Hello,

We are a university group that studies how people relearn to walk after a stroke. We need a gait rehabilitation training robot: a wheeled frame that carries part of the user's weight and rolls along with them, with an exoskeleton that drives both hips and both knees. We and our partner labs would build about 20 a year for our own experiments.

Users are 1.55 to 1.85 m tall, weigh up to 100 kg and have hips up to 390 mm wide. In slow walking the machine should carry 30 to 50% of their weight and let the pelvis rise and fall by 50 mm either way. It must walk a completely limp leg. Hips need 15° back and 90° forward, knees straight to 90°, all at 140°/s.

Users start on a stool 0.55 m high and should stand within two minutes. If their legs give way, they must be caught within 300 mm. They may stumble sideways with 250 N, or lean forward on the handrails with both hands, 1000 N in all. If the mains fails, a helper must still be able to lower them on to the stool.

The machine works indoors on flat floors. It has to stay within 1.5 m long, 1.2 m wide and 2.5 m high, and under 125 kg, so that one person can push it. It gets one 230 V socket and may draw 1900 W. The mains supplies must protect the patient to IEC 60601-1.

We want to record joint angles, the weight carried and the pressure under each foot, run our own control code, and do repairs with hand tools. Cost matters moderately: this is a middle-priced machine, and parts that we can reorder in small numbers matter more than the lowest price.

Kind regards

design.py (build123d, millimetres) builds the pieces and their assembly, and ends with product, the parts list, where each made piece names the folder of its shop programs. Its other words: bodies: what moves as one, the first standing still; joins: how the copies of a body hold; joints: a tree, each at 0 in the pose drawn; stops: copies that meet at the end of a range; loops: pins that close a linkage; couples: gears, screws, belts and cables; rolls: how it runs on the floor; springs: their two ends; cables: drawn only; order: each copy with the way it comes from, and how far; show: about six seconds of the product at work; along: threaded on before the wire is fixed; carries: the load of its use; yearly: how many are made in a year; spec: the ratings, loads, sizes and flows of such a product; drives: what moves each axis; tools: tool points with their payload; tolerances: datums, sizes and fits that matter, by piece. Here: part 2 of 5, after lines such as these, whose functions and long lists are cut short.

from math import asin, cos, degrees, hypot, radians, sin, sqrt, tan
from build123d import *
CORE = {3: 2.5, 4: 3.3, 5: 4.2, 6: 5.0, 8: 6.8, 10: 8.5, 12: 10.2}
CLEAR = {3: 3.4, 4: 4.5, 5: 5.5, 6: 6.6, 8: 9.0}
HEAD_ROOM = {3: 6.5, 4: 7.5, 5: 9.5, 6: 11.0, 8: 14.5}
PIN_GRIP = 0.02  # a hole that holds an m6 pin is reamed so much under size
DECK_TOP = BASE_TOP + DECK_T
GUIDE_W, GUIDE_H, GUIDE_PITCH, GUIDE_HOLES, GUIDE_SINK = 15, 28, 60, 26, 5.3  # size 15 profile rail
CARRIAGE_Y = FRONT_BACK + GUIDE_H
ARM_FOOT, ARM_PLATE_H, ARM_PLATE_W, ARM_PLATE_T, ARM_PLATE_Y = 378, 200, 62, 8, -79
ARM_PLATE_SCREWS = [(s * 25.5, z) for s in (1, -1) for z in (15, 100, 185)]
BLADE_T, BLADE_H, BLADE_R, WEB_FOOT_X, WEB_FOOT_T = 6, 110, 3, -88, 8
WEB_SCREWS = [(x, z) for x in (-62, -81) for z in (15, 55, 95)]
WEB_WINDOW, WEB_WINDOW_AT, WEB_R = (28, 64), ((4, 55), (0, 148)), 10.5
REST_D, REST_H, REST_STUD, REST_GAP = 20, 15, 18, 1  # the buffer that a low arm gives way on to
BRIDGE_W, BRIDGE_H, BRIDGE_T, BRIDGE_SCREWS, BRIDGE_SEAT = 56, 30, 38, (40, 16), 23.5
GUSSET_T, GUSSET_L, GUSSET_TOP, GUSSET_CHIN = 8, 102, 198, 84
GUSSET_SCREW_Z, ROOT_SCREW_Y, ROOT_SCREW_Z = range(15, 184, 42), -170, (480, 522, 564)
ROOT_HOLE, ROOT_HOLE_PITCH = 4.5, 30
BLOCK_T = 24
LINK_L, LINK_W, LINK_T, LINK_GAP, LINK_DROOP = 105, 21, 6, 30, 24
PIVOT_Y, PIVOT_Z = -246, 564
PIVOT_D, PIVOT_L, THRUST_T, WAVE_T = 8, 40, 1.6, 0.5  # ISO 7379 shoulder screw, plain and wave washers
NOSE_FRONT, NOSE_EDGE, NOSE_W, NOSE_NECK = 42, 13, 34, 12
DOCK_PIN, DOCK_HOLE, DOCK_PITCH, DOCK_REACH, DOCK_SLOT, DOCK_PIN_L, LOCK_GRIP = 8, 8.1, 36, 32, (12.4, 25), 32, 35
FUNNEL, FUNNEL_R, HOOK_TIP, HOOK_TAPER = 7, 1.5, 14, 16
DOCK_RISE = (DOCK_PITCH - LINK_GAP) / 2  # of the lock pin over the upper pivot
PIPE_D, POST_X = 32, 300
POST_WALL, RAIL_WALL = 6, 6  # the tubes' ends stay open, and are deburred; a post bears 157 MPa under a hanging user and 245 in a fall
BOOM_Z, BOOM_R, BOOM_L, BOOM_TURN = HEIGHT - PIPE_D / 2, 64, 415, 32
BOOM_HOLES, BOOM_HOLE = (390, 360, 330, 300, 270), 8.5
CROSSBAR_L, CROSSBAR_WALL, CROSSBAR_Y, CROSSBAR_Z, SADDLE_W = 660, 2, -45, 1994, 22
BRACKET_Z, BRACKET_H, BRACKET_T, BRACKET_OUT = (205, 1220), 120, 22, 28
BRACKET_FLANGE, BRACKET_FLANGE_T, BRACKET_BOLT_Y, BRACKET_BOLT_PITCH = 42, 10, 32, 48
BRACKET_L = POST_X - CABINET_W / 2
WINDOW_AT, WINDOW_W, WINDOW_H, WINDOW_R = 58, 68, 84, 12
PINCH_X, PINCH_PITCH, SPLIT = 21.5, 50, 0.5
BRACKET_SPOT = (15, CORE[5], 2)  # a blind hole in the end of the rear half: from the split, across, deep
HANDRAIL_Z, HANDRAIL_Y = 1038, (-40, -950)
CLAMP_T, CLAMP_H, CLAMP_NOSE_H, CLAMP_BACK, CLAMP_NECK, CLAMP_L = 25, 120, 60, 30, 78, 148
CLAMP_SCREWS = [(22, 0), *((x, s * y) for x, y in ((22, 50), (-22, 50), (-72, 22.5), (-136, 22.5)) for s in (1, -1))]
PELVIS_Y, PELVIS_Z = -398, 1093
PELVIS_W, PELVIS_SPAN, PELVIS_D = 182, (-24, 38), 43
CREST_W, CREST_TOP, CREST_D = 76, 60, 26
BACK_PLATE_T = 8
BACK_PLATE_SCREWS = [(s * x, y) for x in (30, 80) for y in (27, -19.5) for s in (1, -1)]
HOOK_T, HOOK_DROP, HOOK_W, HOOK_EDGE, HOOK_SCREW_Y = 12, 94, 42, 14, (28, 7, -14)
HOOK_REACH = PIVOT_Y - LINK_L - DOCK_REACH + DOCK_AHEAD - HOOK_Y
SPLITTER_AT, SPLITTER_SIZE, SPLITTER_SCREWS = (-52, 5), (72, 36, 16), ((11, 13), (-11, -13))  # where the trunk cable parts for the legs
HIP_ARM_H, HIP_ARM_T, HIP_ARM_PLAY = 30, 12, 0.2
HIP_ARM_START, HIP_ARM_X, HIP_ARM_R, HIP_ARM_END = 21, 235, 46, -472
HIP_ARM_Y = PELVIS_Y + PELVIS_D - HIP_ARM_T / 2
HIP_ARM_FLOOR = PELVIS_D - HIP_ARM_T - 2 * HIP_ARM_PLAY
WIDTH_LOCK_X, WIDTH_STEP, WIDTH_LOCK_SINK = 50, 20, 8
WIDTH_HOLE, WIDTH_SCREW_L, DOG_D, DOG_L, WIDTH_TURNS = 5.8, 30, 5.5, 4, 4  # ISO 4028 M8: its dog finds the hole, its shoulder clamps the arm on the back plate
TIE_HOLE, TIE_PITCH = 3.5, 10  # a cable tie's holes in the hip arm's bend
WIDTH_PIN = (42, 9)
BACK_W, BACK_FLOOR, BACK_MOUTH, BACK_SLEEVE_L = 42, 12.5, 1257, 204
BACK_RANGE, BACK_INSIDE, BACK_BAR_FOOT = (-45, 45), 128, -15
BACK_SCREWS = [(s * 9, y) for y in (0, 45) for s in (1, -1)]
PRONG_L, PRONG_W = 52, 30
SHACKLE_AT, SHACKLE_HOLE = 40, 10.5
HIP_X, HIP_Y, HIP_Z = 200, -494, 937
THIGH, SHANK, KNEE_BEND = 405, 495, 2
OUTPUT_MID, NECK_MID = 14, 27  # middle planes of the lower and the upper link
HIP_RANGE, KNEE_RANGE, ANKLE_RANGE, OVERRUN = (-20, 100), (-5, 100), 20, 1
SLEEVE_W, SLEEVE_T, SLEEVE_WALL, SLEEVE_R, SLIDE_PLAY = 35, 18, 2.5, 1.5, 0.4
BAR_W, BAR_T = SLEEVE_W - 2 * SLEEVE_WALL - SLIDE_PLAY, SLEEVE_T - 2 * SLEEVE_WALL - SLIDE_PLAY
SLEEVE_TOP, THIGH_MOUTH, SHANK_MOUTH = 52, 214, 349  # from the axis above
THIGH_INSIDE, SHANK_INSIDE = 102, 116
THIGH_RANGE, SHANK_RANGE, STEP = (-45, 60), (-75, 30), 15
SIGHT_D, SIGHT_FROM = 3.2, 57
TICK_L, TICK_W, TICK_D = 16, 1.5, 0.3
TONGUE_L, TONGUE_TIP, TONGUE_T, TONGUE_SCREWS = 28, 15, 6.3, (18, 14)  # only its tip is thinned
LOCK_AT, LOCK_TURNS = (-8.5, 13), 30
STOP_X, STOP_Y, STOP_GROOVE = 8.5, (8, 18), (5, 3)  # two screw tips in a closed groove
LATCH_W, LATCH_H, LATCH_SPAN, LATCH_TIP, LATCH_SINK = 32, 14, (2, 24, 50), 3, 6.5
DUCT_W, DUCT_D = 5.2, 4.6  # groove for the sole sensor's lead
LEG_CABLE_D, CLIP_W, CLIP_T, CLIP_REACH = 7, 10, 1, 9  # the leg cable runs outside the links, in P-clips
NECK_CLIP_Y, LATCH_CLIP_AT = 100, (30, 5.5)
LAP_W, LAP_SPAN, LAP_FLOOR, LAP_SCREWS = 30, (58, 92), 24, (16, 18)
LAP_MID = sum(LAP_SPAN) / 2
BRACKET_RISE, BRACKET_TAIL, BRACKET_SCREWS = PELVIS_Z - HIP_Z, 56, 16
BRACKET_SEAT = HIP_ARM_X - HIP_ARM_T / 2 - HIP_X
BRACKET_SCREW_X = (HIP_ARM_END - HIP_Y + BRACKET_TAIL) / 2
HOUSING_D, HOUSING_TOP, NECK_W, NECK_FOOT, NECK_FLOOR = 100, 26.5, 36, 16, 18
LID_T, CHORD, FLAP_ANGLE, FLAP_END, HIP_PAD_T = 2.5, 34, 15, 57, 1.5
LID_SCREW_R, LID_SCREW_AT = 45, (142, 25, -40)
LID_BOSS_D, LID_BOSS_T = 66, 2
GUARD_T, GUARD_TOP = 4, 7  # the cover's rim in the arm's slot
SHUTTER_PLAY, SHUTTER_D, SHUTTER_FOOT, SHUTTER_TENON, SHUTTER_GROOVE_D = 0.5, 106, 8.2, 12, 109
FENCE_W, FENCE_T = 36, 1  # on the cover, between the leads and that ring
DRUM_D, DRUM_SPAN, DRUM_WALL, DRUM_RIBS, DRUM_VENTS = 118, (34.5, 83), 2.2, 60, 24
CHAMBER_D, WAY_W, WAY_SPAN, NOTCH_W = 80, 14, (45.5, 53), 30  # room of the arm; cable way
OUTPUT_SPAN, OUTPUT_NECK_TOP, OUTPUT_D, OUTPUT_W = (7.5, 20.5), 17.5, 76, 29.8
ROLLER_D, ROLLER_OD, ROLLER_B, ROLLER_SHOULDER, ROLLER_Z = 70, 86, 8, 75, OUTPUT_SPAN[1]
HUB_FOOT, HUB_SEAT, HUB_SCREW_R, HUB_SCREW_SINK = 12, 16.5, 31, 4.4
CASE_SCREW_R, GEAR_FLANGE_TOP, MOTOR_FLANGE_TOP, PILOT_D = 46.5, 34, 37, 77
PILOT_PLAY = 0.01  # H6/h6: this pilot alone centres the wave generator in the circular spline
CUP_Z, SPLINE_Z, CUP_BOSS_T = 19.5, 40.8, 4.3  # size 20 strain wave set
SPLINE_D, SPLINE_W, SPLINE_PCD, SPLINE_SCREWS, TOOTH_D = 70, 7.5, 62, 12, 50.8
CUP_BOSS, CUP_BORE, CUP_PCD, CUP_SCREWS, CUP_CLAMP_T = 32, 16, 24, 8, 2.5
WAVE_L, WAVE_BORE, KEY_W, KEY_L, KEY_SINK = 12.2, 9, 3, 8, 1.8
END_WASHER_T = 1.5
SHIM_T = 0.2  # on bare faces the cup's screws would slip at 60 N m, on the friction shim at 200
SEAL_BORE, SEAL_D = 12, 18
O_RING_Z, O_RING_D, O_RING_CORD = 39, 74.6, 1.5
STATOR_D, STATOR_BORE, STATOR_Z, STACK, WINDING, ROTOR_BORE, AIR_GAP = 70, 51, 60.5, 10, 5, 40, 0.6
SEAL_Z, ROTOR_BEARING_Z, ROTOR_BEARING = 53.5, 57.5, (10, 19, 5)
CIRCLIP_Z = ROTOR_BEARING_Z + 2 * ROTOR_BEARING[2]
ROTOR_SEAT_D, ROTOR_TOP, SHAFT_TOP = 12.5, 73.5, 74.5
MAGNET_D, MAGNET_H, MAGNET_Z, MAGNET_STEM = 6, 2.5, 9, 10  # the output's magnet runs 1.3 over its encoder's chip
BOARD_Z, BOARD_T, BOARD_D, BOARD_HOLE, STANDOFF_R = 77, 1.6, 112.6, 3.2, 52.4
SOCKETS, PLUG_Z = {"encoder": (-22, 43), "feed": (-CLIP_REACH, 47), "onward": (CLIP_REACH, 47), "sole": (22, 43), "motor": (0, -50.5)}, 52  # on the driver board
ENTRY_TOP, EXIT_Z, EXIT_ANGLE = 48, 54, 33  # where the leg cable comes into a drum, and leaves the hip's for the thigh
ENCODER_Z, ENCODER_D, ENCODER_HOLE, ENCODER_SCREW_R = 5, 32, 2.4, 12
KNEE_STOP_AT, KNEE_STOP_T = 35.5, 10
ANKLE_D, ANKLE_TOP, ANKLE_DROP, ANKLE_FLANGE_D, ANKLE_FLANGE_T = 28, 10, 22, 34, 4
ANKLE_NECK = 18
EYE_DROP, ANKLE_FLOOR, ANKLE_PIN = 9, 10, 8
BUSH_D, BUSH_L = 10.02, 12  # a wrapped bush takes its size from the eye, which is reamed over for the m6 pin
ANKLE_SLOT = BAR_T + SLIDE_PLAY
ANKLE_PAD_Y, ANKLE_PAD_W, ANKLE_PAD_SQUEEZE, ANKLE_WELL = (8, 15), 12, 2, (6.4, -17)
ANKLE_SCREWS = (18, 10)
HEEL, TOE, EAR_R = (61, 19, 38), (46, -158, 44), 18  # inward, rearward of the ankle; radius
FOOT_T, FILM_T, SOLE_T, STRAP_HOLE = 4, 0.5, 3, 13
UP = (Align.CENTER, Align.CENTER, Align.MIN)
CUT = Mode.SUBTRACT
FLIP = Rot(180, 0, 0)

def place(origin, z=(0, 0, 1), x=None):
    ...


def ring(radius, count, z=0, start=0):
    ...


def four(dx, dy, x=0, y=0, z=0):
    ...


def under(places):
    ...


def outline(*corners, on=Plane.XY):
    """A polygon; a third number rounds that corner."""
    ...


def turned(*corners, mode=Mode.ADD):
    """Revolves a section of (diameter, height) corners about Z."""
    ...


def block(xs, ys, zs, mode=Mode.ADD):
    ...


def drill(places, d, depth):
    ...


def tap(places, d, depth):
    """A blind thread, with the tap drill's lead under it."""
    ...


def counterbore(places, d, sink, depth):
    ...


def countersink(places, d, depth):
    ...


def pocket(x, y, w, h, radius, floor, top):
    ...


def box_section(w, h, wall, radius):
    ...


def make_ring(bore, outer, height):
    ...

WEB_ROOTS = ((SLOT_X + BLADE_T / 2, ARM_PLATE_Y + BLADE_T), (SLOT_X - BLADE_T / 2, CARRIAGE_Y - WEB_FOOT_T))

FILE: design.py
def make_slot_web():
    """A Z from above: its flange lies behind the arm plate, its blade in the slot, its foot on the carriage plate."""
    (inner, flange), (outer, foot), half = *WEB_ROOTS, ARM_PLATE_W / 2
    with BuildPart() as web:
        extrude(outline((half, ARM_PLATE_Y), (half, flange), (inner, flange, BLADE_R), (inner, CARRIAGE_Y), (WEB_FOOT_X, CARRIAGE_Y), (WEB_FOOT_X, foot), (outer, foot, BLADE_R),
                        (outer, ARM_PLATE_Y)), BLADE_H)
        block((-half, half), (ARM_PLATE_Y, flange), (0, ARM_PLATE_H))
        fillet(web.edges().filter_by(Axis.Y).sort_by_distance((-half, flange, BLADE_H))[0], WEB_R)
        with BuildSketch(Plane.XZ.offset(-flange)):
            with Locations(*WEB_WINDOW_AT):
                RectangleRounded(*WEB_WINDOW, WEB_R)
        extrude(amount=BLADE_T, mode=CUT)
        drill([place((x, ARM_PLATE_Y, z), (0, -1, 0)) for x, z in ARM_PLATE_SCREWS], 5, BLADE_T)
        drill([place((x, CARRIAGE_Y, z), (0, 1, 0)) for x, z in WEB_SCREWS], 6, WEB_FOOT_T)
    return web.part


REST_AT = place((0, -BRIDGE_H / 2, GUIDE_H), (0, -1, 0))


def make_slot_bridge():
    """Ties the front plate together across its slot, and carries the arm's buffer."""
    with BuildPart() as bridge:
        Box(BRIDGE_W, BRIDGE_H, BRIDGE_T, align=UP)
        fillet(bridge.edges().filter_by(Axis.Z), 3)
        counterbore(four(*BRIDGE_SCREWS, z=BRIDGE_T), 5, BRIDGE_T - BRIDGE_SEAT, BRIDGE_T)
        tap([REST_AT], 6, REST_STUD + 2)
    return bridge.part


GUSSET_X = (BLOCK_T + GUSSET_T) / 2
GUSSET_Y = ARM_PLATE_Y - ARM_PLATE_T


def make_arm_plate():
    with BuildPart() as plate:
        block((-ARM_PLATE_W / 2, ARM_PLATE_W / 2), (0, ARM_PLATE_H), (0, ARM_PLATE_T))
        drill([Pos(x, z, ARM_PLATE_T) for x, z in ARM_PLATE_SCREWS], CLEAR[5], ARM_PLATE_T)
        countersink(under(Pos(s * GUSSET_X, z) for s in (1, -1) for z in GUSSET_SCREW_Z), 4, ARM_PLATE_T)
    return plate.part


def make_gusset():
    """X rearward from the arm plate's face, Y up."""
    with BuildPart() as gusset:
        extrude(outline((0, 0), (0, GUSSET_TOP), (-GUSSET_L, GUSSET_TOP), (-GUSSET_L, GUSSET_CHIN), (-20, 0, 15)), GUSSET_T / 2, both=True)
        drill([Pos(ROOT_SCREW_Y - GUSSET_Y, z - ARM_FOOT, GUSSET_T / 2) for z in ROOT_SCREW_Z], CLEAR[6], GUSSET_T)
        tap([place((0, z, 0), (1, 0, 0)) for z in GUSSET_SCREW_Z], 4, 14)
    return gusset.part


def make_arm_root():
    """X rearward from the upper pivot, Y up."""
    top, low = ARM_FOOT + GUSSET_TOP - PIVOT_Z, ARM_FOOT + GUSSET_CHIN - PIVOT_Z
    back, cheek = ROOT_SCREW_Y - PIVOT_Y + 12, (NOSE_EDGE, GUSSET_Y - GUSSET_L - PIVOT_Y - 0.2)
    with BuildPart() as root:
        extrude(outline((back, top), (-NOSE_EDGE, top, 5), (-NOSE_EDGE, low + 30, 5), (cheek[0], low), (back, low)), BLOCK_T / 2, both=True)
        block(cheek, (low, top), (-BLOCK_T / 2 - GUSSET_T, BLOCK_T / 2 + GUSSET_T))
        drill([Pos(0, y, BLOCK_T / 2) for y in (0, -LINK_GAP)], PIVOT_D, BLOCK_T)
        drill([Pos(ROOT_SCREW_Y - PIVOT_Y, z - PIVOT_Z, BLOCK_T / 2) for z in ROOT_SCREW_Z], 6, BLOCK_T)
        drill([Pos(sum(cheek) / 2, z - PIVOT_Z, BLOCK_T) for z in ROOT_SCREW_Z], 14.5, 2 * BLOCK_T)
        drill([Pos((sum(cheek) + s * ROOT_HOLE_PITCH) / 2, ROOT_SCREW_Z[1] - PIVOT_Z, BLOCK_T) for s in (1, -1)], ROOT_HOLE, 2 * BLOCK_T)
    return root.part


def make_arm_link():
    with BuildPart() as link:
        with BuildSketch():
            with Locations((LINK_L / 2, 0)):
                SlotCenterToCenter(LINK_L, LINK_W)
        extrude(amount=LINK_T)
        drill([Pos(x, 0, LINK_T) for x in (0, LINK_L)], BUSH_D, LINK_T)
    return link.part


def arm_nose_blank():
    span = (-LINK_GAP - NOSE_EDGE, NOSE_EDGE)
    with BuildPart() as blank:
        block((-NOSE_FRONT, NOSE_EDGE), span, (-NOSE_W / 2, NOSE_W / 2))
        fillet(blank.edges().filter_by(Axis.Z), 2)
        for s in (1, -1):
            block((-NOSE_NECK, NOSE_EDGE), span, (s * BLOCK_T / 2, s * NOSE_W), CUT)
        drill([Pos(0, y, BLOCK_T / 2) for y in (0, -LINK_GAP)], PIVOT_D, BLOCK_T)
        # the hook's slot, and the holes of lock pin and dock pin
        block((-NOSE_FRONT, DOCK_SLOT[1] - NOSE_FRONT), span, (-DOCK_SLOT[0] / 2, DOCK_SLOT[0] / 2), CUT)
        drill([Pos(-DOCK_REACH, DOCK_RISE, NOSE_W / 2)], DOCK_HOLE, NOSE_W)
        drill([Pos(-DOCK_REACH, DOCK_RISE - DOCK_PITCH, NOSE_W / 2)], DOCK_PIN - PIN_GRIP, NOSE_W)
    return blank.part


def make_arm_nose():
    with BuildPart() as nose:
        add(arm_nose_blank())
        with BuildSketch(Plane((-NOSE_FRONT, NOSE_EDGE - FUNNEL, 0), (1, 0, 0), (0, 1, 0))):
            RectangleRounded(2 * DOCK_SLOT[1], DOCK_SLOT[0], FUNNEL_R)
        extrude(amount=FUNNEL, taper=-45, mode=CUT)
    return nose.part


# ================================================================ Posts and handrails
def make_post():
    """Stands on its origin, the boom along X."""
    rise = BOOM_Z - DECK_TOP
    with BuildPart() as tube:
        with BuildLine(Plane.XZ) as path:
            FilletPolyline((0, 0), (0, rise), (BOOM_L, rise), radius=BOOM_R)
        with BuildSketch():
            Circle(PIPE_D / 2)
            Circle(PIPE_D / 2 - POST_WALL, mode=CUT)
        sweep(path=path.line)
        drill([Pos(x, 0, rise + PIPE_D) for x in BOOM_HOLES], BOOM_HOLE, 2 * PIPE_D)
        countersink([Pos(BOOM_HOLES[0], 0, rise + PIPE_D / 2)], 8, PIPE_D)
    return tube.part


def make_crossbar():
    with BuildPart() as bar:
        Cylinder(PIPE_D / 2, CROSSBAR_L)
        Hole(PIPE_D / 2 - CROSSBAR_WALL)
    return bar.part


def make_saddle():  # welded between post and crossbar
    with BuildPart() as saddle:
        Box(SADDLE_W, SADDLE_W, 20)
        with Locations(place((0, 0, -CROSSBAR_Y / 2), (1, 0, 0)), place((0, 0, CROSSBAR_Y / 2), (0, 1, 0))):
            Cylinder(PIPE_D / 2, 2 * SADDLE_W, mode=CUT)
    return saddle.part


def post_bracket(pinch_hole):
    """One half: the post along Y, the cabinet toward +X."""
    with BuildPart() as half:
        block((-BRACKET_OUT, BRACKET_L), (-BRACKET_H / 2, BRACKET_H / 2), (SPLIT, BRACKET_T))
        fillet(half.edges().filter_by(Axis.Z).group_by(Axis.X)[0], 3)
        block((BRACKET_L - BRACKET_FLANGE_T, BRACKET_L), (-BRACKET_H / 2, BRACKET_H / 2), (SPLIT, BRACKET_FLANGE))
        pocket(WINDOW_AT, 0, WINDOW_W, WINDOW_H, WINDOW_R, 0, BRACKET_T)
        Cylinder(PIPE_D / 2, BRACKET_H, rotation=(90, 0, 0), mode=CUT)
        drill([Pos(-PINCH_X, k * PINCH_PITCH, BRACKET_T) for k in (-1, 0, 1)], pinch_hole, BRACKET_T)
        drill([place((BRACKET_L, k * BRACKET_BOLT_PITCH, BRACKET_BOLT_Y), (1, 0, 0)) for k in (-1, 0, 1)], 6, BRACKET_FLANGE_T)
    return half.part


def make_front_post_bracket():
    return post_bracket(CLEAR[5])


def make_rear_post_bracket():
    with BuildPart() as half:
        add(post_bracket(CORE[5]))
        drill(under(Pos(-PINCH_X, k * PINCH_PITCH, SPLIT) for k in (-1, 0, 1)), 5, 15)
        drill([place((-BRACKET_OUT, 0, BRACKET_SPOT[0]), (-1, 0, 0))], *BRACKET_SPOT[1:])
    return half.part


def clamp_half():
    """The post along Y, the handrail toward -X."""
    rim = [(CLAMP_BACK, CLAMP_H / 2, 8), (-CLAMP_BACK, CLAMP_H / 2, 12), (-CLAMP_NECK, CLAMP_NOSE_H / 2, 20), (-CLAMP_L, CLAMP_NOSE_H / 2, 8)]
    with BuildPart() as half:
        extrude(outline(*rim, *[(x, -y, r) for x, y, r in rim[::-1]], on=Plane.XY.offset(SPLIT)), CLAMP_T - SPLIT)
        Cylinder(PIPE_D / 2, CLAMP_H, rotation=(90, 0, 0), mode=CUT)
        with Locations(place((HANDRAIL_Y[0], 0, 0), (-1, 0, 0), (0, 0, -1))):
            Cylinder(PIPE_D / 2, CLAMP_L, align=UP, mode=CUT)
            Sphere(PIPE_D / 2, mode=CUT)  # the ball mill's run-out
    return half.part


CLAMP_SINK = 5.5


def make_outer_clamp():
    with BuildPart() as half:
        add(clamp_half())
        counterbore([Pos(x, y, CLAMP_T) for x, y in CLAMP_SCREWS], 5, CLAMP_SINK, CLAMP_T)
    return half.part


def make_inner_clamp():
    with BuildPart() as half:
        add(clamp_half())
        drill([Pos(x, y, CLAMP_T) for x, y in CLAMP_SCREWS], CORE[5], CLAMP_T)
        drill(under(Pos(x, y, SPLIT) for x, y in CLAMP_SCREWS), 5, 13)
    return half.part


def make_handrail():
    return make_ring(PIPE_D - 2 * RAIL_WALL, PIPE_D, HANDRAIL_Y[0] - HANDRAIL_Y[1])


# ================================================================ Telescopes: origin in the sleeve's mouth, Y up, the latch on +Z
def tongue_screws(length, z):
    return four(*TONGUE_SCREWS, 0, length - TONGUE_L / 2, z)


def sleeve(width, length, sights, tongue_side):
    with BuildPart() as tube:
        extrude(Plane.XZ * box_section(width, SLEEVE_T, SLEEVE_WALL, SLEEVE_R), -length)
        drill([Pos(*LOCK_AT, SLEEVE_T / 2)], CLEAR[6], SLEEVE_WALL)
        drill([Pos(STOP_X, y, SLEEVE_T / 2) for y in STOP_Y], CLEAR[4], SLEEVE_WALL)
        drill(tongue_screws(length, max(0, tongue_side * SLEEVE_T / 2)), CLEAR[5], SLEEVE_T / 2)
        if sights:  # the length is read by the bar's end in these holes
            drill([Pos(s * STOP_X, SIGHT_FROM + k * STEP, SLEEVE_T / 2) for k in range(sights) for s in (1, -1)], SIGHT_D, SLEEVE_T)
    return tube.part


def make_thigh_sleeve():
    return sleeve(SLEEVE_W, THIGH_MOUTH - SLEEVE_TOP, 2, -1)


def make_shank_sleeve():
    return sleeve(SLEEVE_W, SHANK_MOUTH - SLEEVE_TOP, 8, -1)


def make_back_sleeve():
    return sleeve(BACK_W, BACK_SLEEVE_L, 0, 1)


def index_bar(travel):
    """A tapped hole for each setting, by which the lock screw draws the bar against the sleeve's wall, and the closed groove that ends the travel."""
    steps = [Pos(LOCK_AT[0], LOCK_AT[1] + s, BAR_T / 2) for s in range(travel[0], travel[1] + 1, STEP)]
    drill(steps, 6, BAR_T)
    low, high = STOP_Y[0] + travel[0] - 2.05, STOP_Y[1] + travel[1] + 2.05
    pocket(STOP_X, (low + high) / 2, STOP_GROOVE[0], high - low, STOP_GROOVE[0] / 2, BAR_T / 2 - STOP_GROOVE[1], BAR_T)


def scale_ticks(travel):
    """On the bar's inner face, read at the sleeve's mouth."""
    for y in range(travel[0], travel[1] + 1, STEP):
        pocket(BAR_W / 2 - 2 - TICK_L / 2, y, TICK_L, TICK_W, TICK_W / 2, -BAR_T, TICK_D - BAR_T / 2)


def make_thigh_bar():
    knee = THIGH_MOUTH - THIGH
    end, lap, collar = knee + LAP_SPAN[0], knee + LAP_SPAN[1] + 0.3, knee + 123
    rim = [(LAP_W / 2, end, 4), (LAP_W / 2, lap, 6), (SLEEVE_W / 2, lap + 5), (SLEEVE_W / 2, collar), (BAR_W / 2, collar + 5, 6), (BAR_W / 2, THIGH_INSIDE, 2)]
    with BuildPart() as bar:
        extrude(outline(*rim, *[(-c[0], *c[1:]) for c in rim[::-1]]), BAR_T / 2, both=True)
        block((-SLEEVE_W, SLEEVE_W), (end, lap), (-BAR_T, LAP_FLOOR - NECK_MID), CUT)
        block((-SLEEVE_W, SLEEVE_W), (THIGH_INSIDE - TONGUE_TIP + 1, THIGH_INSIDE), (-BAR_T, 0.2), CUT)  # passes the output arm's tongue
        index_bar(THIGH_RANGE)
        scale_ticks(THIGH_RANGE)
        tap([Pos(0, knee + NECK_CLIP_Y, BAR_T / 2)], 4, 8)
        drill(four(*LAP_SCREWS, 0, knee + LAP_MID, BAR_T / 2), 5, BAR_T)
    return bar.part


def ankle_stop(reach):
    """The height of the bar's end so far before or behind the pin: these flats land on the fitting's floor."""
    return reach * tan(radians(ANKLE_RANGE)) - (ANKLE_FLOOR - 0.03) / cos(radians(ANKLE_RANGE))


def make_shank_bar():
    ankle, half = SHANK_MOUTH - SHANK, BAR_W / 2
    keel = (-EYE_DROP - ankle_stop(0)) / tan(radians(ANKLE_RANGE))
    rim = [(keel, ankle - EYE_DROP), (half, ankle + ankle_stop(half), 0.5), (half, ankle + 1, 4), (ANKLE_NECK / 2, ankle + 8, 6), (ANKLE_NECK / 2, ankle + 17, 6),
           (half, ankle + 23, 3), (half, SHANK_INSIDE, 2)]
    with BuildPart() as bar:
        extrude(outline(*rim, *[(-c[0], *c[1:]) for c in rim[::-1]]), BAR_T / 2, both=True)
        index_bar(SHANK_RANGE)
        scale_ticks(SHANK_RANGE)
        pocket(0, SHANK_INSIDE, DUCT_W, 2 * (SHANK_INSIDE - ankle - 26), DUCT_W / 2, BAR_T / 2 - DUCT_D, BAR_T)
        drill([Pos(0, ankle, BAR_T / 2)], BUSH_D, BAR_T)
    return bar.part


def make_back_bar():
    half, pelvis = (BACK_W - SLEEVE_W + BAR_W) / 2, PELVIS_Z - BACK_MOUTH
    with BuildPart() as bar:
        block((-half, half), (pelvis + BACK_BAR_FOOT, BACK_INSIDE), (-BAR_T / 2, BAR_T / 2))
        fillet(bar.edges().filter_by(Axis.Z), 2)
        index_bar(BACK_RANGE)
        countersink([Pos(x, pelvis + y, BAR_T / 2) for x, y in BACK_SCREWS], 5, BAR_T)
    return bar.part


def latch_clip(side):
    return place((side * LATCH_W / 2, *LATCH_CLIP_AT), (side, 0, 0), (0, 0, 1))


def make_lock_block():
    start, ridge, end = LATCH_SPAN
    with BuildPart() as latch:
        extrude(outline((start, 0), (end, 0), (end, LATCH_TIP), (ridge, LATCH_H), (start, LATCH_H), on=Plane.YZ), LATCH_W / 2, both=True)
        counterbore([Pos(*LOCK_AT, LATCH_H)], 6, LATCH_SINK, LATCH_H)
        for d, depth in ((4, LATCH_H), (HEAD_ROOM[4], LATCH_SINK)):
            drill([Pos(STOP_X, y, LATCH_H) for y in STOP_Y], d, depth)
        tap([latch_clip(s) for s in (1, -1)], 4, 8)
    return latch.part


def prong(side, along, across=0):
    """A point on one of the fork's 45 degree prongs."""
    return side * (along + across) * cos(radians(45)), (along - across) * sin(radians(45)) + 3


def make_back_fork():
    half, inner = BACK_W / 2, BACK_W / 2 - SLEEVE_WALL - SLIDE_PLAY / 2
    rim = [(inner, -TONGUE_L, 2), (inner, 1.5, 4), (*prong(1, PRONG_L, PRONG_W / 2), 2), (*prong(1, PRONG_L, -PRONG_W / 2), 2)]
    with BuildPart() as fork:
        extrude(outline(*rim, (*prong(1, PRONG_W / 2, -PRONG_W / 2), 4), *[(-x, y, r) for x, y, r in rim[::-1]]), BAR_T / 2, both=True)
        drill(tongue_screws(0, BAR_T / 2), 5, BAR_T)
        drill([Pos(*prong(s, SHACKLE_AT), BAR_T / 2) for s in (1, -1)], SHACKLE_HOLE, BAR_T)
    return fork.part


# ================================================================ Pelvis
def make_pelvis_block():
    half, crest, low, high = PELVIS_W / 2, CREST_W / 2, *PELVIS_SPAN
    bar = (BACK_W - SLEEVE_W + BAR_W) / 2 + 0.1
    with BuildPart() as pelvis:
        extrude(outline((half, low, 3), (half, high, 3), (crest, high, 5.5), (crest, CREST_TOP, 2), (-crest, CREST_TOP, 2), (-crest, high, 5.5), (-half, high, 3), (-half, low, 3)), PELVIS_D)
        block((-half, half), (high, CREST_TOP), (CREST_D, PELVIS_D), CUT)
        # channels for the hip arms and the back bar
        block((-half, half), (-HIP_ARM_H / 2 - HIP_ARM_PLAY, HIP_ARM_H / 2 + HIP_ARM_PLAY), (HIP_ARM_FLOOR, PELVIS_D), CUT)
        block((-bar, bar), (low, CREST_TOP), (BACK_FLOOR, PELVIS_D), CUT)
        for s in (1, -1):
            pocket(s * WIDTH_LOCK_X, 0, 13, 22, 6.5, 0, WIDTH_LOCK_SINK)
            drill([Pos(s * WIDTH_LOCK_X, 0) * FLIP], 8, PELVIS_D)
            drill([Pos(s * WIDTH_LOCK_X, 0) * FLIP], CLEAR[8], 12)
            pocket(-s * WIDTH_PIN[0], s * WIDTH_PIN[1], 2 * WIDTH_STEP + 4.1, 4.6, 2.3, HIP_ARM_FLOOR - 4.5, PELVIS_D)
        tap([Pos(x, y, BACK_FLOOR) for x, y in BACK_SCREWS], 5, 8.5)
        tap([Pos(x, y, PELVIS_D) for x, y in BACK_PLATE_SCREWS], 4, 10)
    return pelvis.part


def make_pelvis_back():
    with BuildPart() as plate:
        block((-PELVIS_W / 2, PELVIS_W / 2), PELVIS_SPAN, (0, BACK_PLATE_T))
        fillet(plate.edges().filter_by(Axis.Z), 3)
        drill([Pos(x, y, BACK_PLATE_T) for x, y in BACK_PLATE_SCREWS], CLEAR[4], BACK_PLATE_T)
        drill([Pos(*SPLITTER_AT, BACK_PLATE_T) * Pos(*spot) for spot in SPLITTER_SCREWS], 4, BACK_PLATE_T)
        countersink(under(Pos(0, y) for y in HOOK_SCREW_Y), 6, BACK_PLATE_T)
    return plate.part


def make_dock_hook():
    """X rearward from the pelvis's back plate, Y up."""
    low, high = PELVIS_SPAN
    rear, seat = HOOK_REACH + HOOK_EDGE, -HOOK_DROP - DOCK_PITCH
    front, tip = rear - HOOK_W, seat - HOOK_TIP
    mouth = [(DOCK_HOLE / 2, seat - 5), (DOCK_HOLE / 2 + 3, tip)]
    with BuildPart() as hook:
        extrude(outline((0, low), (0, high), (25, high, 30), (rear, -50, 30), (rear, tip, 2), (front + 12, tip, 4), (front, -HOOK_DROP + 8, 20), (25, low, 20)), HOOK_T / 2, both=True)
        pocket(HOOK_REACH, tip, DOCK_HOLE, 2 * HOOK_TIP + DOCK_HOLE, DOCK_HOLE / 2, -HOOK_T, HOOK_T)
        extrude(outline(*[(HOOK_REACH + x, y) for x, y in mouth], *[(HOOK_REACH - x, y) for x, y in mouth[::-1]]), HOOK_T, both=True, mode=CUT)
        for s in (1, -1):
            wedge = outline((seat, s * HOOK_T / 2), (tip, s * HOOK_T / 2), (tip, s * (HOOK_T / 2 - HOOK_TIP * tan(radians(HOOK_TAPER)))), on=Plane.YZ)
            extrude(wedge, rear, mode=CUT)
        drill([Pos(HOOK_REACH, -HOOK_DROP, HOOK_T / 2)], DOCK_HOLE, HOOK_T)
        tap([place((0, y, 0), (-1, 0, 0)) for y in HOOK_SCREW_Y], 6, 14)
    return hook.part


HIP_ARM_BEND = Pos(HIP_ARM_X - HIP_ARM_R, -HIP_ARM_R) * Rot(0, 0, 45)


def make_hip_arm():
    """The left one, from the pelvis's middle; turned over it is the right one."""
    with BuildPart() as arm:
        with BuildLine() as path:
            FilletPolyline((HIP_ARM_START, 0), (HIP_ARM_X, 0), (HIP_ARM_X, HIP_ARM_END - HIP_ARM_Y), radius=HIP_ARM_R)
        with BuildSketch(Plane.YZ.offset(HIP_ARM_START)):
            Rectangle(HIP_ARM_T, HIP_ARM_H)
        sweep(path=path.line)
        drill([place((WIDTH_LOCK_X + k * WIDTH_STEP, -HIP_ARM_T / 2, 0), (0, -1, 0)) for k in range(-1, 5)], WIDTH_HOLE, HIP_ARM_T)
        drill([HIP_ARM_BEND * place((HIP_ARM_R + HIP_ARM_T, s * TIE_PITCH / 2, -WIDTH_PIN[1]), (1, 0, 0)) for s in (1, -1)], TIE_HOLE, 2 * HIP_ARM_T)
        drill([place((WIDTH_PIN[0], -HIP_ARM_T / 2, WIDTH_PIN[1]), (0, -1, 0))], 4 - PIN_GRIP / 2, HIP_ARM_T)  # its pin is shut in by the pelvis
        end = place((HIP_ARM_X + HIP_ARM_T / 2, HIP_Y + BRACKET_SCREW_X - HIP_ARM_Y, 0), (1, 0, 0), (0, 1, 0))
        countersink([end * p for p in four(BRACKET_SCREWS, BRACKET_SCREWS)], 5, HIP_ARM_T)
    return arm.part


def make_left_hip_bracket():
    half, top = LAP_W / 2, NECK_MID + BAR_T / 2
    with BuildPart() as bracket:
        extrude(outline((half, LAP_SPAN[0], 4), (half, BRACKET_RISE - half, 6.5), (BRACKET_TAIL, BRACKET_RISE - half), (BRACKET_TAIL, BRACKET_RISE + half),
                        (-half, BRACKET_RISE + half, 36), (-half, LAP_SPAN[0], 4), on=Plane.XY.offset(top - BAR_T)), BAR_T)
        block((-LAP_W, LAP_W), (0, LAP_SPAN[1] + 0.3), (0, LAP_FLOOR), CUT)
        block((HIP_ARM_END - HIP_Y - 0.3, BRACKET_TAIL), (BRACKET_RISE - LAP_W, BRACKET_RISE + LAP_W), (BRACKET_SEAT, top), CUT)
        tap([Pos(0, NECK_CLIP_Y, top)], 4, 8)
        drill(four(*LAP_SCREWS, 0, LAP_MID, top) + four(BRACKET_SCREWS, BRACKET_SCREWS, BRACKET_SCREW_X, BRACKET_RISE, top), 5, BAR_T)
    return bracket.part


def make_right_hip_bracket():
    return mirror(make_left_hip_bracket(), Plane.YZ)


# ================================================================ Actuator: hand A flexes toward -X (left hip, right knee), hand B toward +X
def housing_outline():
    radius, half = HOUSING_D / 2, NECK_W / 2
    x, y = radius * cos(radians(35)), radius * sin(radians(35))
    throat = y + (x - half) / tan(radians(35))
    with BuildSketch() as sketch:
        Circle(radius)
        add(outline((x, y), (half, throat, 12), (half, LAP_SPAN[1]), (-half, LAP_SPAN[1]), (-half, throat, 12), (-x, y)))
    return sketch.sketch


def arm_edge(flexion, side, along):
    """A point on one edge of the output arm at that angle."""
    return tuple(Vector(side * OUTPUT_W / 2, -along).rotate(Axis.Z, -flexion))[:2]


def arm_sweep(overrun):
    """What the output arm passes over, to so many degrees beyond the hip's range."""
    back, fore = HIP_RANGE[0] - overrun, HIP_RANGE[1] + overrun
    return outline(arm_edge(back, 1, 0), arm_edge(back, 1, 120), (-90, -90), arm_edge(fore, -1, 120), arm_edge(fore, -1, 0))


def flap_height(y):
    return (y - CHORD) * tan(radians(FLAP_ANGLE))


def lid_screws(hand, z=0):
    return under(Pos(hand * LID_SCREW_R * cos(radians(a)), LID_SCREW_R * sin(radians(a)), z) for a in LID_SCREW_AT)


def knee_stop_screw(hand, z):
    return Pos(hand * CASE_SCREW_R * sin(radians(KNEE_STOP_AT)), -CASE_SCREW_R * cos(radians(KNEE_STOP_AT)), z) * FLIP


def make_joint_housing_a():
    with BuildPart() as housing:
        extrude(Plane.XY.offset(LID_T) * housing_outline(), HOUSING_TOP - LID_T)
        extrude(outline((CHORD, LID_T), (LAP_SPAN[1], LID_T), (LAP_SPAN[1], NECK_FOOT), (FLAP_END, NECK_FOOT), (FLAP_END, flap_height(FLAP_END) + LID_T), on=Plane.YZ), HOUSING_D, both=True, mode=CUT)
        with BuildSketch():  # the shutter's groove, with blunt ends
            Circle(SHUTTER_GROOVE_D / 2)
            Rectangle(SHUTTER_GROOVE_D, HOUSING_D - 1)
            Circle(HOUSING_D / 2, mode=CUT)
        extrude(amount=NECK_FLOOR, mode=CUT)
        turned((0, 0), (CHAMBER_D, 0), (CHAMBER_D, ROLLER_Z), (ROLLER_OD, ROLLER_Z), (ROLLER_OD, HOUSING_TOP - 0.4), (ROLLER_OD + 0.8, HOUSING_TOP), (0, HOUSING_TOP), mode=CUT)  # H7 seat
        # the slot's ends are the hard stops
        extrude(arm_sweep(OVERRUN), NECK_FLOOR, mode=CUT)
        pocket(0, sum(WAY_SPAN) / 2, WAY_W, WAY_SPAN[1] - WAY_SPAN[0], 3.2, 0, HOUSING_TOP)
        pocket(0, WAY_SPAN[1] - 16, 40, 30, 8, 0, NECK_FLOOR)  # leads the cable under the cover
        pocket(0, LAP_SPAN[1], LAP_W + 0.1, 2 * (LAP_SPAN[1] - LAP_SPAN[0] + 0.3), 3.2, LAP_FLOOR, HOUSING_TOP)
        countersink(under(four(*LAP_SCREWS, 0, LAP_MID, NECK_FOOT)), 5, LAP_FLOOR - NECK_FOOT)
        tap(ring(CASE_SCREW_R, 6, HOUSING_TOP), 3, HOUSING_TOP - NECK_FLOOR)
        tap(lid_screws(1, LID_T), 3, 7)
        drill([knee_stop_screw(1, NECK_FLOOR)], 3, HOUSING_TOP - NECK_FLOOR)
    return housing.part


def make_joint_housing_b():
    return mirror(make_joint_housing_a(), Plane.YZ)


def cover_fence():
    top = NECK_FLOOR - SHUTTER_PLAY
    with BuildPart() as fence:
        add(make_ring(HOUSING_D - 2 * FENCE_T, HOUSING_D, top))
        extrude(outline((CHORD, LID_T / 2), (FLAP_END, flap_height(FLAP_END) + LID_T / 2), (FLAP_END, top), (CHORD, top), on=Plane.YZ), FENCE_W / 2, both=True, mode=Mode.INTERSECT)
    return fence.part


def make_inner_cover_a():
    with BuildPart() as cover:
        extrude(housing_outline(), NECK_FLOOR)
        chamfer(cover.faces().sort_by(Axis.Z)[0].edges(), 1)
        extrude(outline((-HOUSING_D, 0), (CHORD, 0), (FLAP_END, flap_height(FLAP_END)), (FLAP_END, flap_height(FLAP_END) + LID_T), (CHORD, LID_T), (-HOUSING_D, LID_T), on=Plane.YZ),
                HOUSING_D, both=True, mode=Mode.INTERSECT)
        turned((0, -LID_BOSS_T), (LID_BOSS_D - 2, -LID_BOSS_T), (LID_BOSS_D, 1 - LID_BOSS_T), (LID_BOSS_D, 0), (0, 0))
        with BuildSketch(Plane.XY.offset(LID_T)):
            Circle(HOUSING_D / 2)
            Circle(HOUSING_D / 2 - GUARD_T, mode=CUT)
            add(arm_sweep(OVERRUN / 2), mode=Mode.INTERSECT)
            with Locations(knee_stop_screw(1, 0).position):
                Circle(4, mode=CUT)
        extrude(amount=GUARD_TOP - LID_T)
        add(cover_fence())
        with Locations(*ring(ENCODER_SCREW_R, 3, 0, 90)):
            Cylinder(2.75, ENCODER_Z, align=UP)
            Hole(0.85)
        countersink(lid_screws(1), 3, LID_T)
    return cover.part


def make_inner_cover_b():
    return mirror(make_inner_cover_a(), Plane.YZ)


def make_hip_pad():
    return make_ring(13, 38, HIP_PAD_T)


def make_knee_stop():  # shortens the slot against overextension
    near, far = KNEE_RANGE[0] - OVERRUN, HIP_RANGE[0] - OVERRUN
    with BuildPart() as stop:
        with BuildSketch():
            Circle(HOUSING_D / 2)
            Circle(CHAMBER_D / 2 + 0.5, mode=CUT)
            add(outline(arm_edge(near, 1, 20), arm_edge(near, 1, 60), arm_edge(far, 1, 60), arm_edge(far, 1, 20)), mode=Mode.INTERSECT)
        extrude(amount=KNEE_STOP_T / 2, both=True)
        drill([knee_stop_screw(1, -KNEE_STOP_T / 2)], CLEAR[3], KNEE_STOP_T)
    return stop.part

def make_output_arm():
    low, high = OUTPUT_SPAN
    end = -SLEEVE_TOP - TONGUE_L
    with BuildPart() as arm:
        with BuildSketch(Plane.XY.offset(low)) as plan:
            Circle(OUTPUT_D / 2)
            Rectangle(OUTPUT_W, -end, align=(Align.CENTER, Align.MAX))
            fillet(plan.vertices().filter_by(lambda v: v.Y < -1), 3.2)
        extrude(amount=OUTPUT_NECK_TOP - low)
        with Locations((0, 0, low)):
            Cylinder(ROLLER_SHOULDER / 2, high - low, align=UP)
        block((-OUTPUT_W, OUTPUT_W), (end, end + TONGUE_TIP), (low + TONGUE_T, high), CUT)
        turned((0, low), (38, low), (38, HUB_SEAT), (ROLLER_D + 0.02, HUB_SEAT), (ROLLER_D + 0.02, high - 0.4), (ROLLER_D + 0.82, high), (0, high), mode=CUT)
        counterbore(under(ring(HUB_SCREW_R, 6, low)), 4, HUB_SCREW_SINK, high - low)
        pocket(0, -43, DUCT_W, 42, DUCT_W / 2, low, low + 7)  # the sole sensor's lead dives through the neck into the sleeve
        pocket(0, -54, DUCT_W, 28, DUCT_W / 2, low, high)
        drill(tongue_screws(-SLEEVE_TOP, high), 5, high - low)
    return arm.part


def make_shutter():
    """It straddles the output arm, and its tenon lies on the arm's tongue inside the sleeve."""
    bore, top, half = HOUSING_D + 2 * SHUTTER_PLAY, OUTPUT_SPAN[1] - 0.3, OUTPUT_W / 2
    end = -SLEEVE_TOP - SHUTTER_TENON
    with BuildPart() as shutter:
        turned((bore, SHUTTER_FOOT), (SHUTTER_D, SHUTTER_FOOT), (SHUTTER_D, top), (bore, top))
        block((-SHUTTER_D, SHUTTER_D), (5 - SLEEVE_TOP, SHUTTER_D), (OUTPUT_NECK_TOP, top), CUT)
        block((-half - 0.2, half + 0.2), (end, 0), (0, OUTPUT_NECK_TOP), CUT)
        block((1 - half, half - 1), (end, 1 - SLEEVE_TOP), (OUTPUT_NECK_TOP, top))
        pocket(0, end, DUCT_W, 2 * (SHUTTER_TENON - 2), 1, 0, top)  # for the sole sensor's lead
    return shutter.part


def make_output_hub():
    lip, face = ROLLER_Z + ROLLER_B, CUP_Z - SHIM_T
    with BuildPart() as hub:
        turned((CUP_BORE, HUB_FOOT), (CUP_BOSS - 1, HUB_FOOT), (CUP_BOSS, HUB_FOOT + 0.5), (CUP_BOSS, HUB_SEAT), (ROLLER_D - 1, HUB_SEAT), (ROLLER_D, HUB_SEAT + 0.5), (ROLLER_D, lip),
               (ROLLER_SHOULDER, lip), (ROLLER_SHOULDER, lip + 1.5), (54, lip + 1.5), (53, lip + 1), (53, face), (CUP_BORE + 0.8, face), (CUP_BORE, face - 0.4))
        drill(ring(CUP_PCD / 2, CUP_SCREWS, face), 3, face - HUB_FOOT)
        tap(under(ring(HUB_SCREW_R, 6, HUB_SEAT)), 4, 9)
    return hub.part


CUP_CLAMP_Z = CUP_Z + CUP_BOSS_T


def make_cup_clamp():  # centres the flexspline on the hub and carries the output encoder's magnet
    spigot, top = CUP_BORE - 0.02, CUP_CLAMP_Z + CUP_CLAMP_T
    with BuildPart() as clamp:
        turned((0, MAGNET_Z), (MAGNET_STEM, MAGNET_Z), (MAGNET_STEM, HUB_FOOT), (spigot - 1, HUB_FOOT), (spigot, HUB_FOOT + 0.5), (spigot, CUP_CLAMP_Z),
               (CUP_BOSS - 1, CUP_CLAMP_Z), (CUP_BOSS - 1, top), (0, top))
        drill([Pos(0, 0, MAGNET_Z) * FLIP], MAGNET_D + 0.1, MAGNET_H)
        drill(ring(CUP_PCD / 2, CUP_SCREWS, top), CLEAR[3], CUP_CLAMP_T)
    return clamp.part


def cable_notch():
    pocket(0, WAY_SPAN[0] + 15, NOTCH_W, 30, 3.2, HOUSING_TOP, MOTOR_FLANGE_TOP)


def make_gear_housing():
    clamp, pilot, top = ROLLER_Z + ROLLER_B, PILOT_D - PILOT_PLAY, SPLINE_Z + 6
    with BuildPart() as housing:
        turned((ROLLER_OD + 0.8, HOUSING_TOP), (HOUSING_D, HOUSING_TOP), (HOUSING_D, GEAR_FLANGE_TOP), (pilot, GEAR_FLANGE_TOP),
               (pilot, O_RING_Z - 1), (O_RING_D, O_RING_Z - 1), (O_RING_D, O_RING_Z + 1), (pilot, O_RING_Z + 1), (pilot, top - 1.5), (pilot - 1.2, top),
               (SPLINE_D + 0.8, top), (SPLINE_D, top - 0.4), (SPLINE_D, SPLINE_Z), (54, SPLINE_Z), (54, clamp + 2), (79, clamp + 2), (79, clamp),
               (ROLLER_OD, clamp), (ROLLER_OD, HOUSING_TOP + 0.4))
        drill(ring(SPLINE_PCD / 2, SPLINE_SCREWS, SPLINE_Z), 3, SPLINE_Z - clamp)
        drill(ring(CASE_SCREW_R, 6, GEAR_FLANGE_TOP), CLEAR[3], GEAR_FLANGE_TOP - HOUSING_TOP)
        cable_notch()
    return housing.part


WELL_FLOOR, BOSS_D = STATOR_Z - WINDING - 1, 26


def motor_housing_blank():
    seat, top = ROTOR_BEARING[1], STATOR_Z + STACK
    with BuildPart() as blank:
        turned((PILOT_D + 1.2, GEAR_FLANGE_TOP), (113, GEAR_FLANGE_TOP), (113, MOTOR_FLANGE_TOP), (82, MOTOR_FLANGE_TOP), (82, 51), (76, 54), (76, top),
               (BOSS_D + 4, top), (BOSS_D + 4, top - 1), (seat + 0.6, top - 1), (seat, top - 1.3), (seat, CIRCLIP_Z + 1.1), (seat + 1, CIRCLIP_Z + 1.1), (seat + 1, CIRCLIP_Z), (seat, CIRCLIP_Z),  # DIN 472 groove
               (seat, ROTOR_BEARING_Z), (16, ROTOR_BEARING_Z), (16, SEAL_Z + 3), (SEAL_D, SEAL_Z + 3), (SEAL_D, SEAL_Z + 0.4), (SEAL_D + 0.6, SEAL_Z), (24, SEAL_Z), (24, 52), (72, 52), (72, 48),
               (PILOT_D, 48), (PILOT_D, GEAR_FLANGE_TOP + 1.5))
    return blank.part


def make_motor_housing():
    with BuildPart() as housing:
        add(motor_housing_blank())
        turned((BOSS_D, WELL_FLOOR), (STATOR_D - 2, WELL_FLOOR), (STATOR_D - 2, STATOR_Z), (STATOR_D + 0.05, STATOR_Z), (STATOR_D + 0.05, BOARD_Z), (BOSS_D, BOARD_Z), mode=CUT)
        drill(ring(CASE_SCREW_R, 6, MOTOR_FLANGE_TOP), CLEAR[3], MOTOR_FLANGE_TOP - GEAR_FLANGE_TOP)
        drill(ring(STANDOFF_R, 4, MOTOR_FLANGE_TOP, 45), 3, MOTOR_FLANGE_TOP - GEAR_FLANGE_TOP)
        cable_notch()
    return housing.part


KEY_AT = place((0, WAVE_BORE / 2 - KEY_SINK, SPLINE_Z + WAVE_L / 2), (0, 1, 0), (0, 0, 1))


def rotor_shaft_blank():
    tip, shoulder, stub, journal, seat = SPLINE_Z + 0.3, SPLINE_Z + WAVE_L + 0.3, WAVE_BORE - 0.02, ROTOR_BEARING[0] + 0.005, ROTOR_SEAT_D + 0.04  # journal k5
    land = ROTOR_BEARING[0] - 0.02
    with BuildPart() as blank:
        turned((0, tip), (stub - 0.8, tip), (stub, tip + 0.4), (stub, shoulder), (land - 0.2, shoulder), (land, shoulder + 0.4), (land, ROTOR_BEARING_Z), (journal, ROTOR_BEARING_Z + 0.4),
               (journal, CIRCLIP_Z), (seat - 0.4, CIRCLIP_Z), (seat, CIRCLIP_Z + 0.6), (seat, ROTOR_TOP), (15, ROTOR_TOP), (15, SHAFT_TOP), (0, SHAFT_TOP))
    return blank.part


def make_rotor_shaft():
    with BuildPart() as shaft:
        add(rotor_shaft_blank())
        drill([Pos(0, 0, SHAFT_TOP)], MAGNET_D + 0.1, MAGNET_H)
        tap([Pos(0, 0, SPLINE_Z + 0.3) * FLIP], 3, 7.5)
        with BuildSketch(KEY_AT):
            SlotOverall(KEY_L, KEY_W)  # DIN 6885 A
        extrude(amount=KEY_W, mode=CUT)
    return shaft.part


def make_rotor_hub():
    seat, low, high = ROTOR_BORE - 0.03, STATOR_Z - 2, STATOR_Z + STACK + 2
    with BuildPart() as hub:
        turned((34, low), (seat - 1, low), (seat, low + 0.5), (seat, high), (43, high), (43, ROTOR_TOP), (ROTOR_SEAT_D + 0.6, ROTOR_TOP), (ROTOR_SEAT_D, ROTOR_TOP - 0.3),
               (ROTOR_SEAT_D, 70), (34, 70))
    return hub.part


def make_seal_sleeve():
    """The end screw clamps the wave generator, this sleeve and both inner rings against the shaft's shoulder."""
    bore, length = ROTOR_BEARING[0], ROTOR_BEARING_Z - SPLINE_Z - WAVE_L
    with BuildPart() as sleeve:
        turned((bore, 0), (SEAL_BORE, 0), (SEAL_BORE, length - 0.8), (SEAL_BORE - 0.4, length), (bore, length))
    return sleeve.part


def make_end_washer():
    return make_ring(CLEAR[3], 14, END_WASHER_T)


def cable_exit(hand):
    """From the socket on the side that the hip flexes to, the leg cable leaves along X."""
    return Pos(-hand * CLIP_REACH, SOCKETS["feed"][1]) * Rot(0, 0, 90 + hand * (90 + EXIT_ANGLE))


def make_drum():
    low, high = DRUM_SPAN
    inside = DRUM_D - 2 * DRUM_WALL
    with BuildPart() as drum:
        turned((inside, low), (DRUM_D, low), (DRUM_D, high, 3), (0, high), (0, high - 2), (inside, high - 2, 1))
        with Locations(*ring(DRUM_D / 2, DRUM_RIBS, low + 3, 3)):
            Box(1.6, 2.5, high - low - 7, align=UP, mode=CUT)
        with BuildSketch(Plane.XY.offset(high)):
            with PolarLocations(35, DRUM_VENTS):
                SlotOverall(22, 2.5)
        extrude(amount=-2, mode=CUT)
        with Locations(*ring(STANDOFF_R, 4, BOARD_Z + BOARD_T, 45)):
            Cylinder(3.3, high - 1 - BOARD_Z - BOARD_T, align=UP)
        countersink(ring(STANDOFF_R, 4, high, 45), 3, high - BOARD_Z)
        # notches for the leg cable, open to the rim so that it lifts out with its plugs
        notch = LEG_CABLE_D + 1
        entries = [(Pos(*SOCKETS[name]) * Rot(0, 0, 90), ENTRY_TOP) for name in ("feed", "onward")]
        for start, top in entries + [(cable_exit(hand), EXIT_Z + notch / 2) for hand in (1, -1)]:
            with BuildSketch(start * place((0, 0, low), (1, 0, 0), (0, 0, 1))):
                SlotOverall(2 * (top - low), notch)
            extrude(amount=DRUM_D, mode=CUT)
    return drum.part


def make_driver_board():
    with BuildPart() as board:
        Cylinder(BOARD_D / 2, BOARD_T, align=UP)
        drill(ring(STANDOFF_R, 4, BOARD_T, 45), BOARD_HOLE, BOARD_T)
    return board.part


def make_encoder_board():
    with BuildPart() as board:
        Cylinder(ENCODER_D / 2, BOARD_T, align=UP)
        drill(ring(ENCODER_SCREW_R, 3, BOARD_T, 90), ENCODER_HOLE, BOARD_T)
    return board.part


# ================================================================ Ankle and foot
def ankle_blank():
    flange = ANKLE_FLANGE_T - ANKLE_DROP
    with BuildPart() as blank:
        turned((0, -ANKLE_DROP), (ANKLE_FLANGE_D, -ANKLE_DROP), (ANKLE_FLANGE_D, flange - 1), (ANKLE_FLANGE_D - 2, flange), (ANKLE_D, flange, 1), (ANKLE_D, ANKLE_TOP), (0, ANKLE_TOP))
    return blank.part


def make_ankle_fitting():
    """Upright, the pin along X through its origin."""
    with BuildPart() as fitting:
        add(ankle_blank())
        block((-ANKLE_SLOT / 2, ANKLE_SLOT / 2), (-ANKLE_D, ANKLE_D), (-ANKLE_FLOOR, ANKLE_TOP), CUT)
        pocket(0, ANKLE_WELL[0] + ANKLE_D / 2, ANKLE_SLOT, ANKLE_D, 3.2, ANKLE_WELL[1], 0)  # the pad's well
        drill([place((ANKLE_D, 0, 0), (1, 0, 0))], ANKLE_PIN - PIN_GRIP, 2 * ANKLE_D)
        tap(under(four(*ANKLE_SCREWS, z=-ANKLE_DROP)), 4, 7.2)
    return fitting.part


def make_ankle_pad():
    """Unsqueezed: X rearward from the ankle pin, Y up."""
    front, rear = ANKLE_PAD_Y
    floor = ANKLE_WELL[1]
    with BuildPart() as pad:
        extrude(outline((front, floor), (rear, floor), *[(y, ankle_stop(y) + ANKLE_PAD_SQUEEZE) for y in (rear, front)]), ANKLE_PAD_W / 2, both=True)
    return pad.part


def tangent(a, b):
    """The outer tangent from circle a to circle b, going anticlockwise round both."""
    run = Vector(b[0] - a[0], b[1] - a[1])
    out = run.normalized().rotate(Axis.Z, degrees(asin((a[2] - b[2]) / run.length)) - 90)
    return [(c[0] + out.X * c[2], c[1] + out.Y * c[2]) for c in (a, b)]


def foot_layer(thickness, ear):
    """The right foot from above, the ankle at the origin; turned over it is the left one."""
    with BuildPart() as layer:
        with BuildSketch():
            for a, b in [(HEEL, TOE)] + [((0, 0, EAR_R), HEEL)] * ear:
                add(outline(*tangent(a, b), *tangent(b, a)))
                for x, y, radius in (a, b):
                    with Locations((x, y)):
                        Circle(radius)
            with Locations(HEEL[:2], TOE[:2]):
                Circle(STRAP_HOLE / 2, mode=CUT)
        extrude(amount=thickness)
    return layer.part


def make_right_footplate():
    with BuildPart() as plate:
        add(foot_layer(FOOT_T, True))
        fillet(plate.edges().filter_by(Axis.Z).sort_by_distance((EAR_R, -EAR_R, 0))[0], 10)
        countersink(under(four(*ANKLE_SCREWS)), 4, FOOT_T)
    return plate.part


def make_left_footplate():
    return mirror(make_right_footplate(), Plane.YZ)


def make_sole():
    return foot_layer(SOLE_T, False)


def make_sole_sensor():
    return foot_layer(FILM_T, False)


# ================================================================ Standard parts
KEY_SIZE = {3: 2.5, 4: 3, 5: 4, 6: 5, 8: 6, 10: 8, 12: 10}


def hexagon(across, z, height, mode=Mode.ADD):
    with BuildSketch() as shape:
        RegularPolygon(across / 2, 6, major_radius=False)
    extrude(Plane.XY.offset(z) * shape.sketch, height, mode=mode)


def make_cap_screw(d, length):
    head = {3: 5.5, 4: 7, 5: 8.5, 6: 10, 8: 13, 10: 16, 12: 18}[d]
    with BuildPart() as screw:
        turned((0, -length), (d, -length), (d, 0), (head, 0), (head, 0.9 * d), (0.9 * head, d), (0, d))
        hexagon(KEY_SIZE[d], d, -0.55 * d, CUT)
    return screw.part


def make_button_screw(d, length):
    head, high = {3: 5.7, 4: 7.6, 5: 9.5, 6: 10.5, 8: 14}[d], 0.55 * d
    with BuildPart() as screw:
        turned((0, -length), (d, -length), (d, 0), (head, 0), (head, 0.15 * high), (0.9 * head, 0.4 * high), (0.45 * head, high), (0, high))
        hexagon(0.6 * d, high, -0.6 * high, CUT)
    return screw.part


def make_sunk_screw(d, length):
    with BuildPart() as screw:
        turned((0, -length), (d, -length), (d, -0.62 * d), (2.24 * d, 0), (0, 0))
        hexagon(0.6 * d, 0, -0.44 * d, CUT)
    return screw.part


def make_tapping_screw():
    with BuildPart() as screw:
        turned((0, -6.5), (0.4, -6.5), (2.2, -4.7), (2.2, 0), (4.2, 0), (4.2, 1.1), (2.8, 1.8), (0, 1.8))
    return screw.part


SHOULDER = {6: (5, 9.5, 10, 4.5), 8: (6, 11, 13, 5.5), 10: (8, 13, 16, 7)}  # ISO 7379: thread, its length, head, its height


def make_shoulder_screw(d, length):
    thread, reach, head, high = SHOULDER[d]
    with BuildPart() as screw:
        turned((0, -length - reach), (thread, -length - reach), (thread, -length), (d - 0.03, -length), (d - 0.03, 0), (head, 0), (head, high), (0, high))
        hexagon(d / 2, high, -0.6 * high, CUT)
    return screw.part


def make_lock_nut(d=8, across=13, body=6.8, high=9.2):
    with BuildPart() as nut:
        hexagon(across, 0, body)
        Cylinder(0.45 * across, high, align=UP)
        Hole(d / 2)
    return nut.part


def make_dog_screw():
    shoulder = DOG_L - WIDTH_SCREW_L
    with BuildPart() as screw:
        turned((0, -WIDTH_SCREW_L), (DOG_D - 1, -WIDTH_SCREW_L), (DOG_D, 0.5 - WIDTH_SCREW_L), (DOG_D, shoulder), (8, shoulder), (8, 0), (0, 0))
        hexagon(4, 0, -5, CUT)
    return screw.part


def make_pin(d, length):
    with BuildPart() as pin:
        Cylinder(d / 2, length, align=UP)
    return pin.part
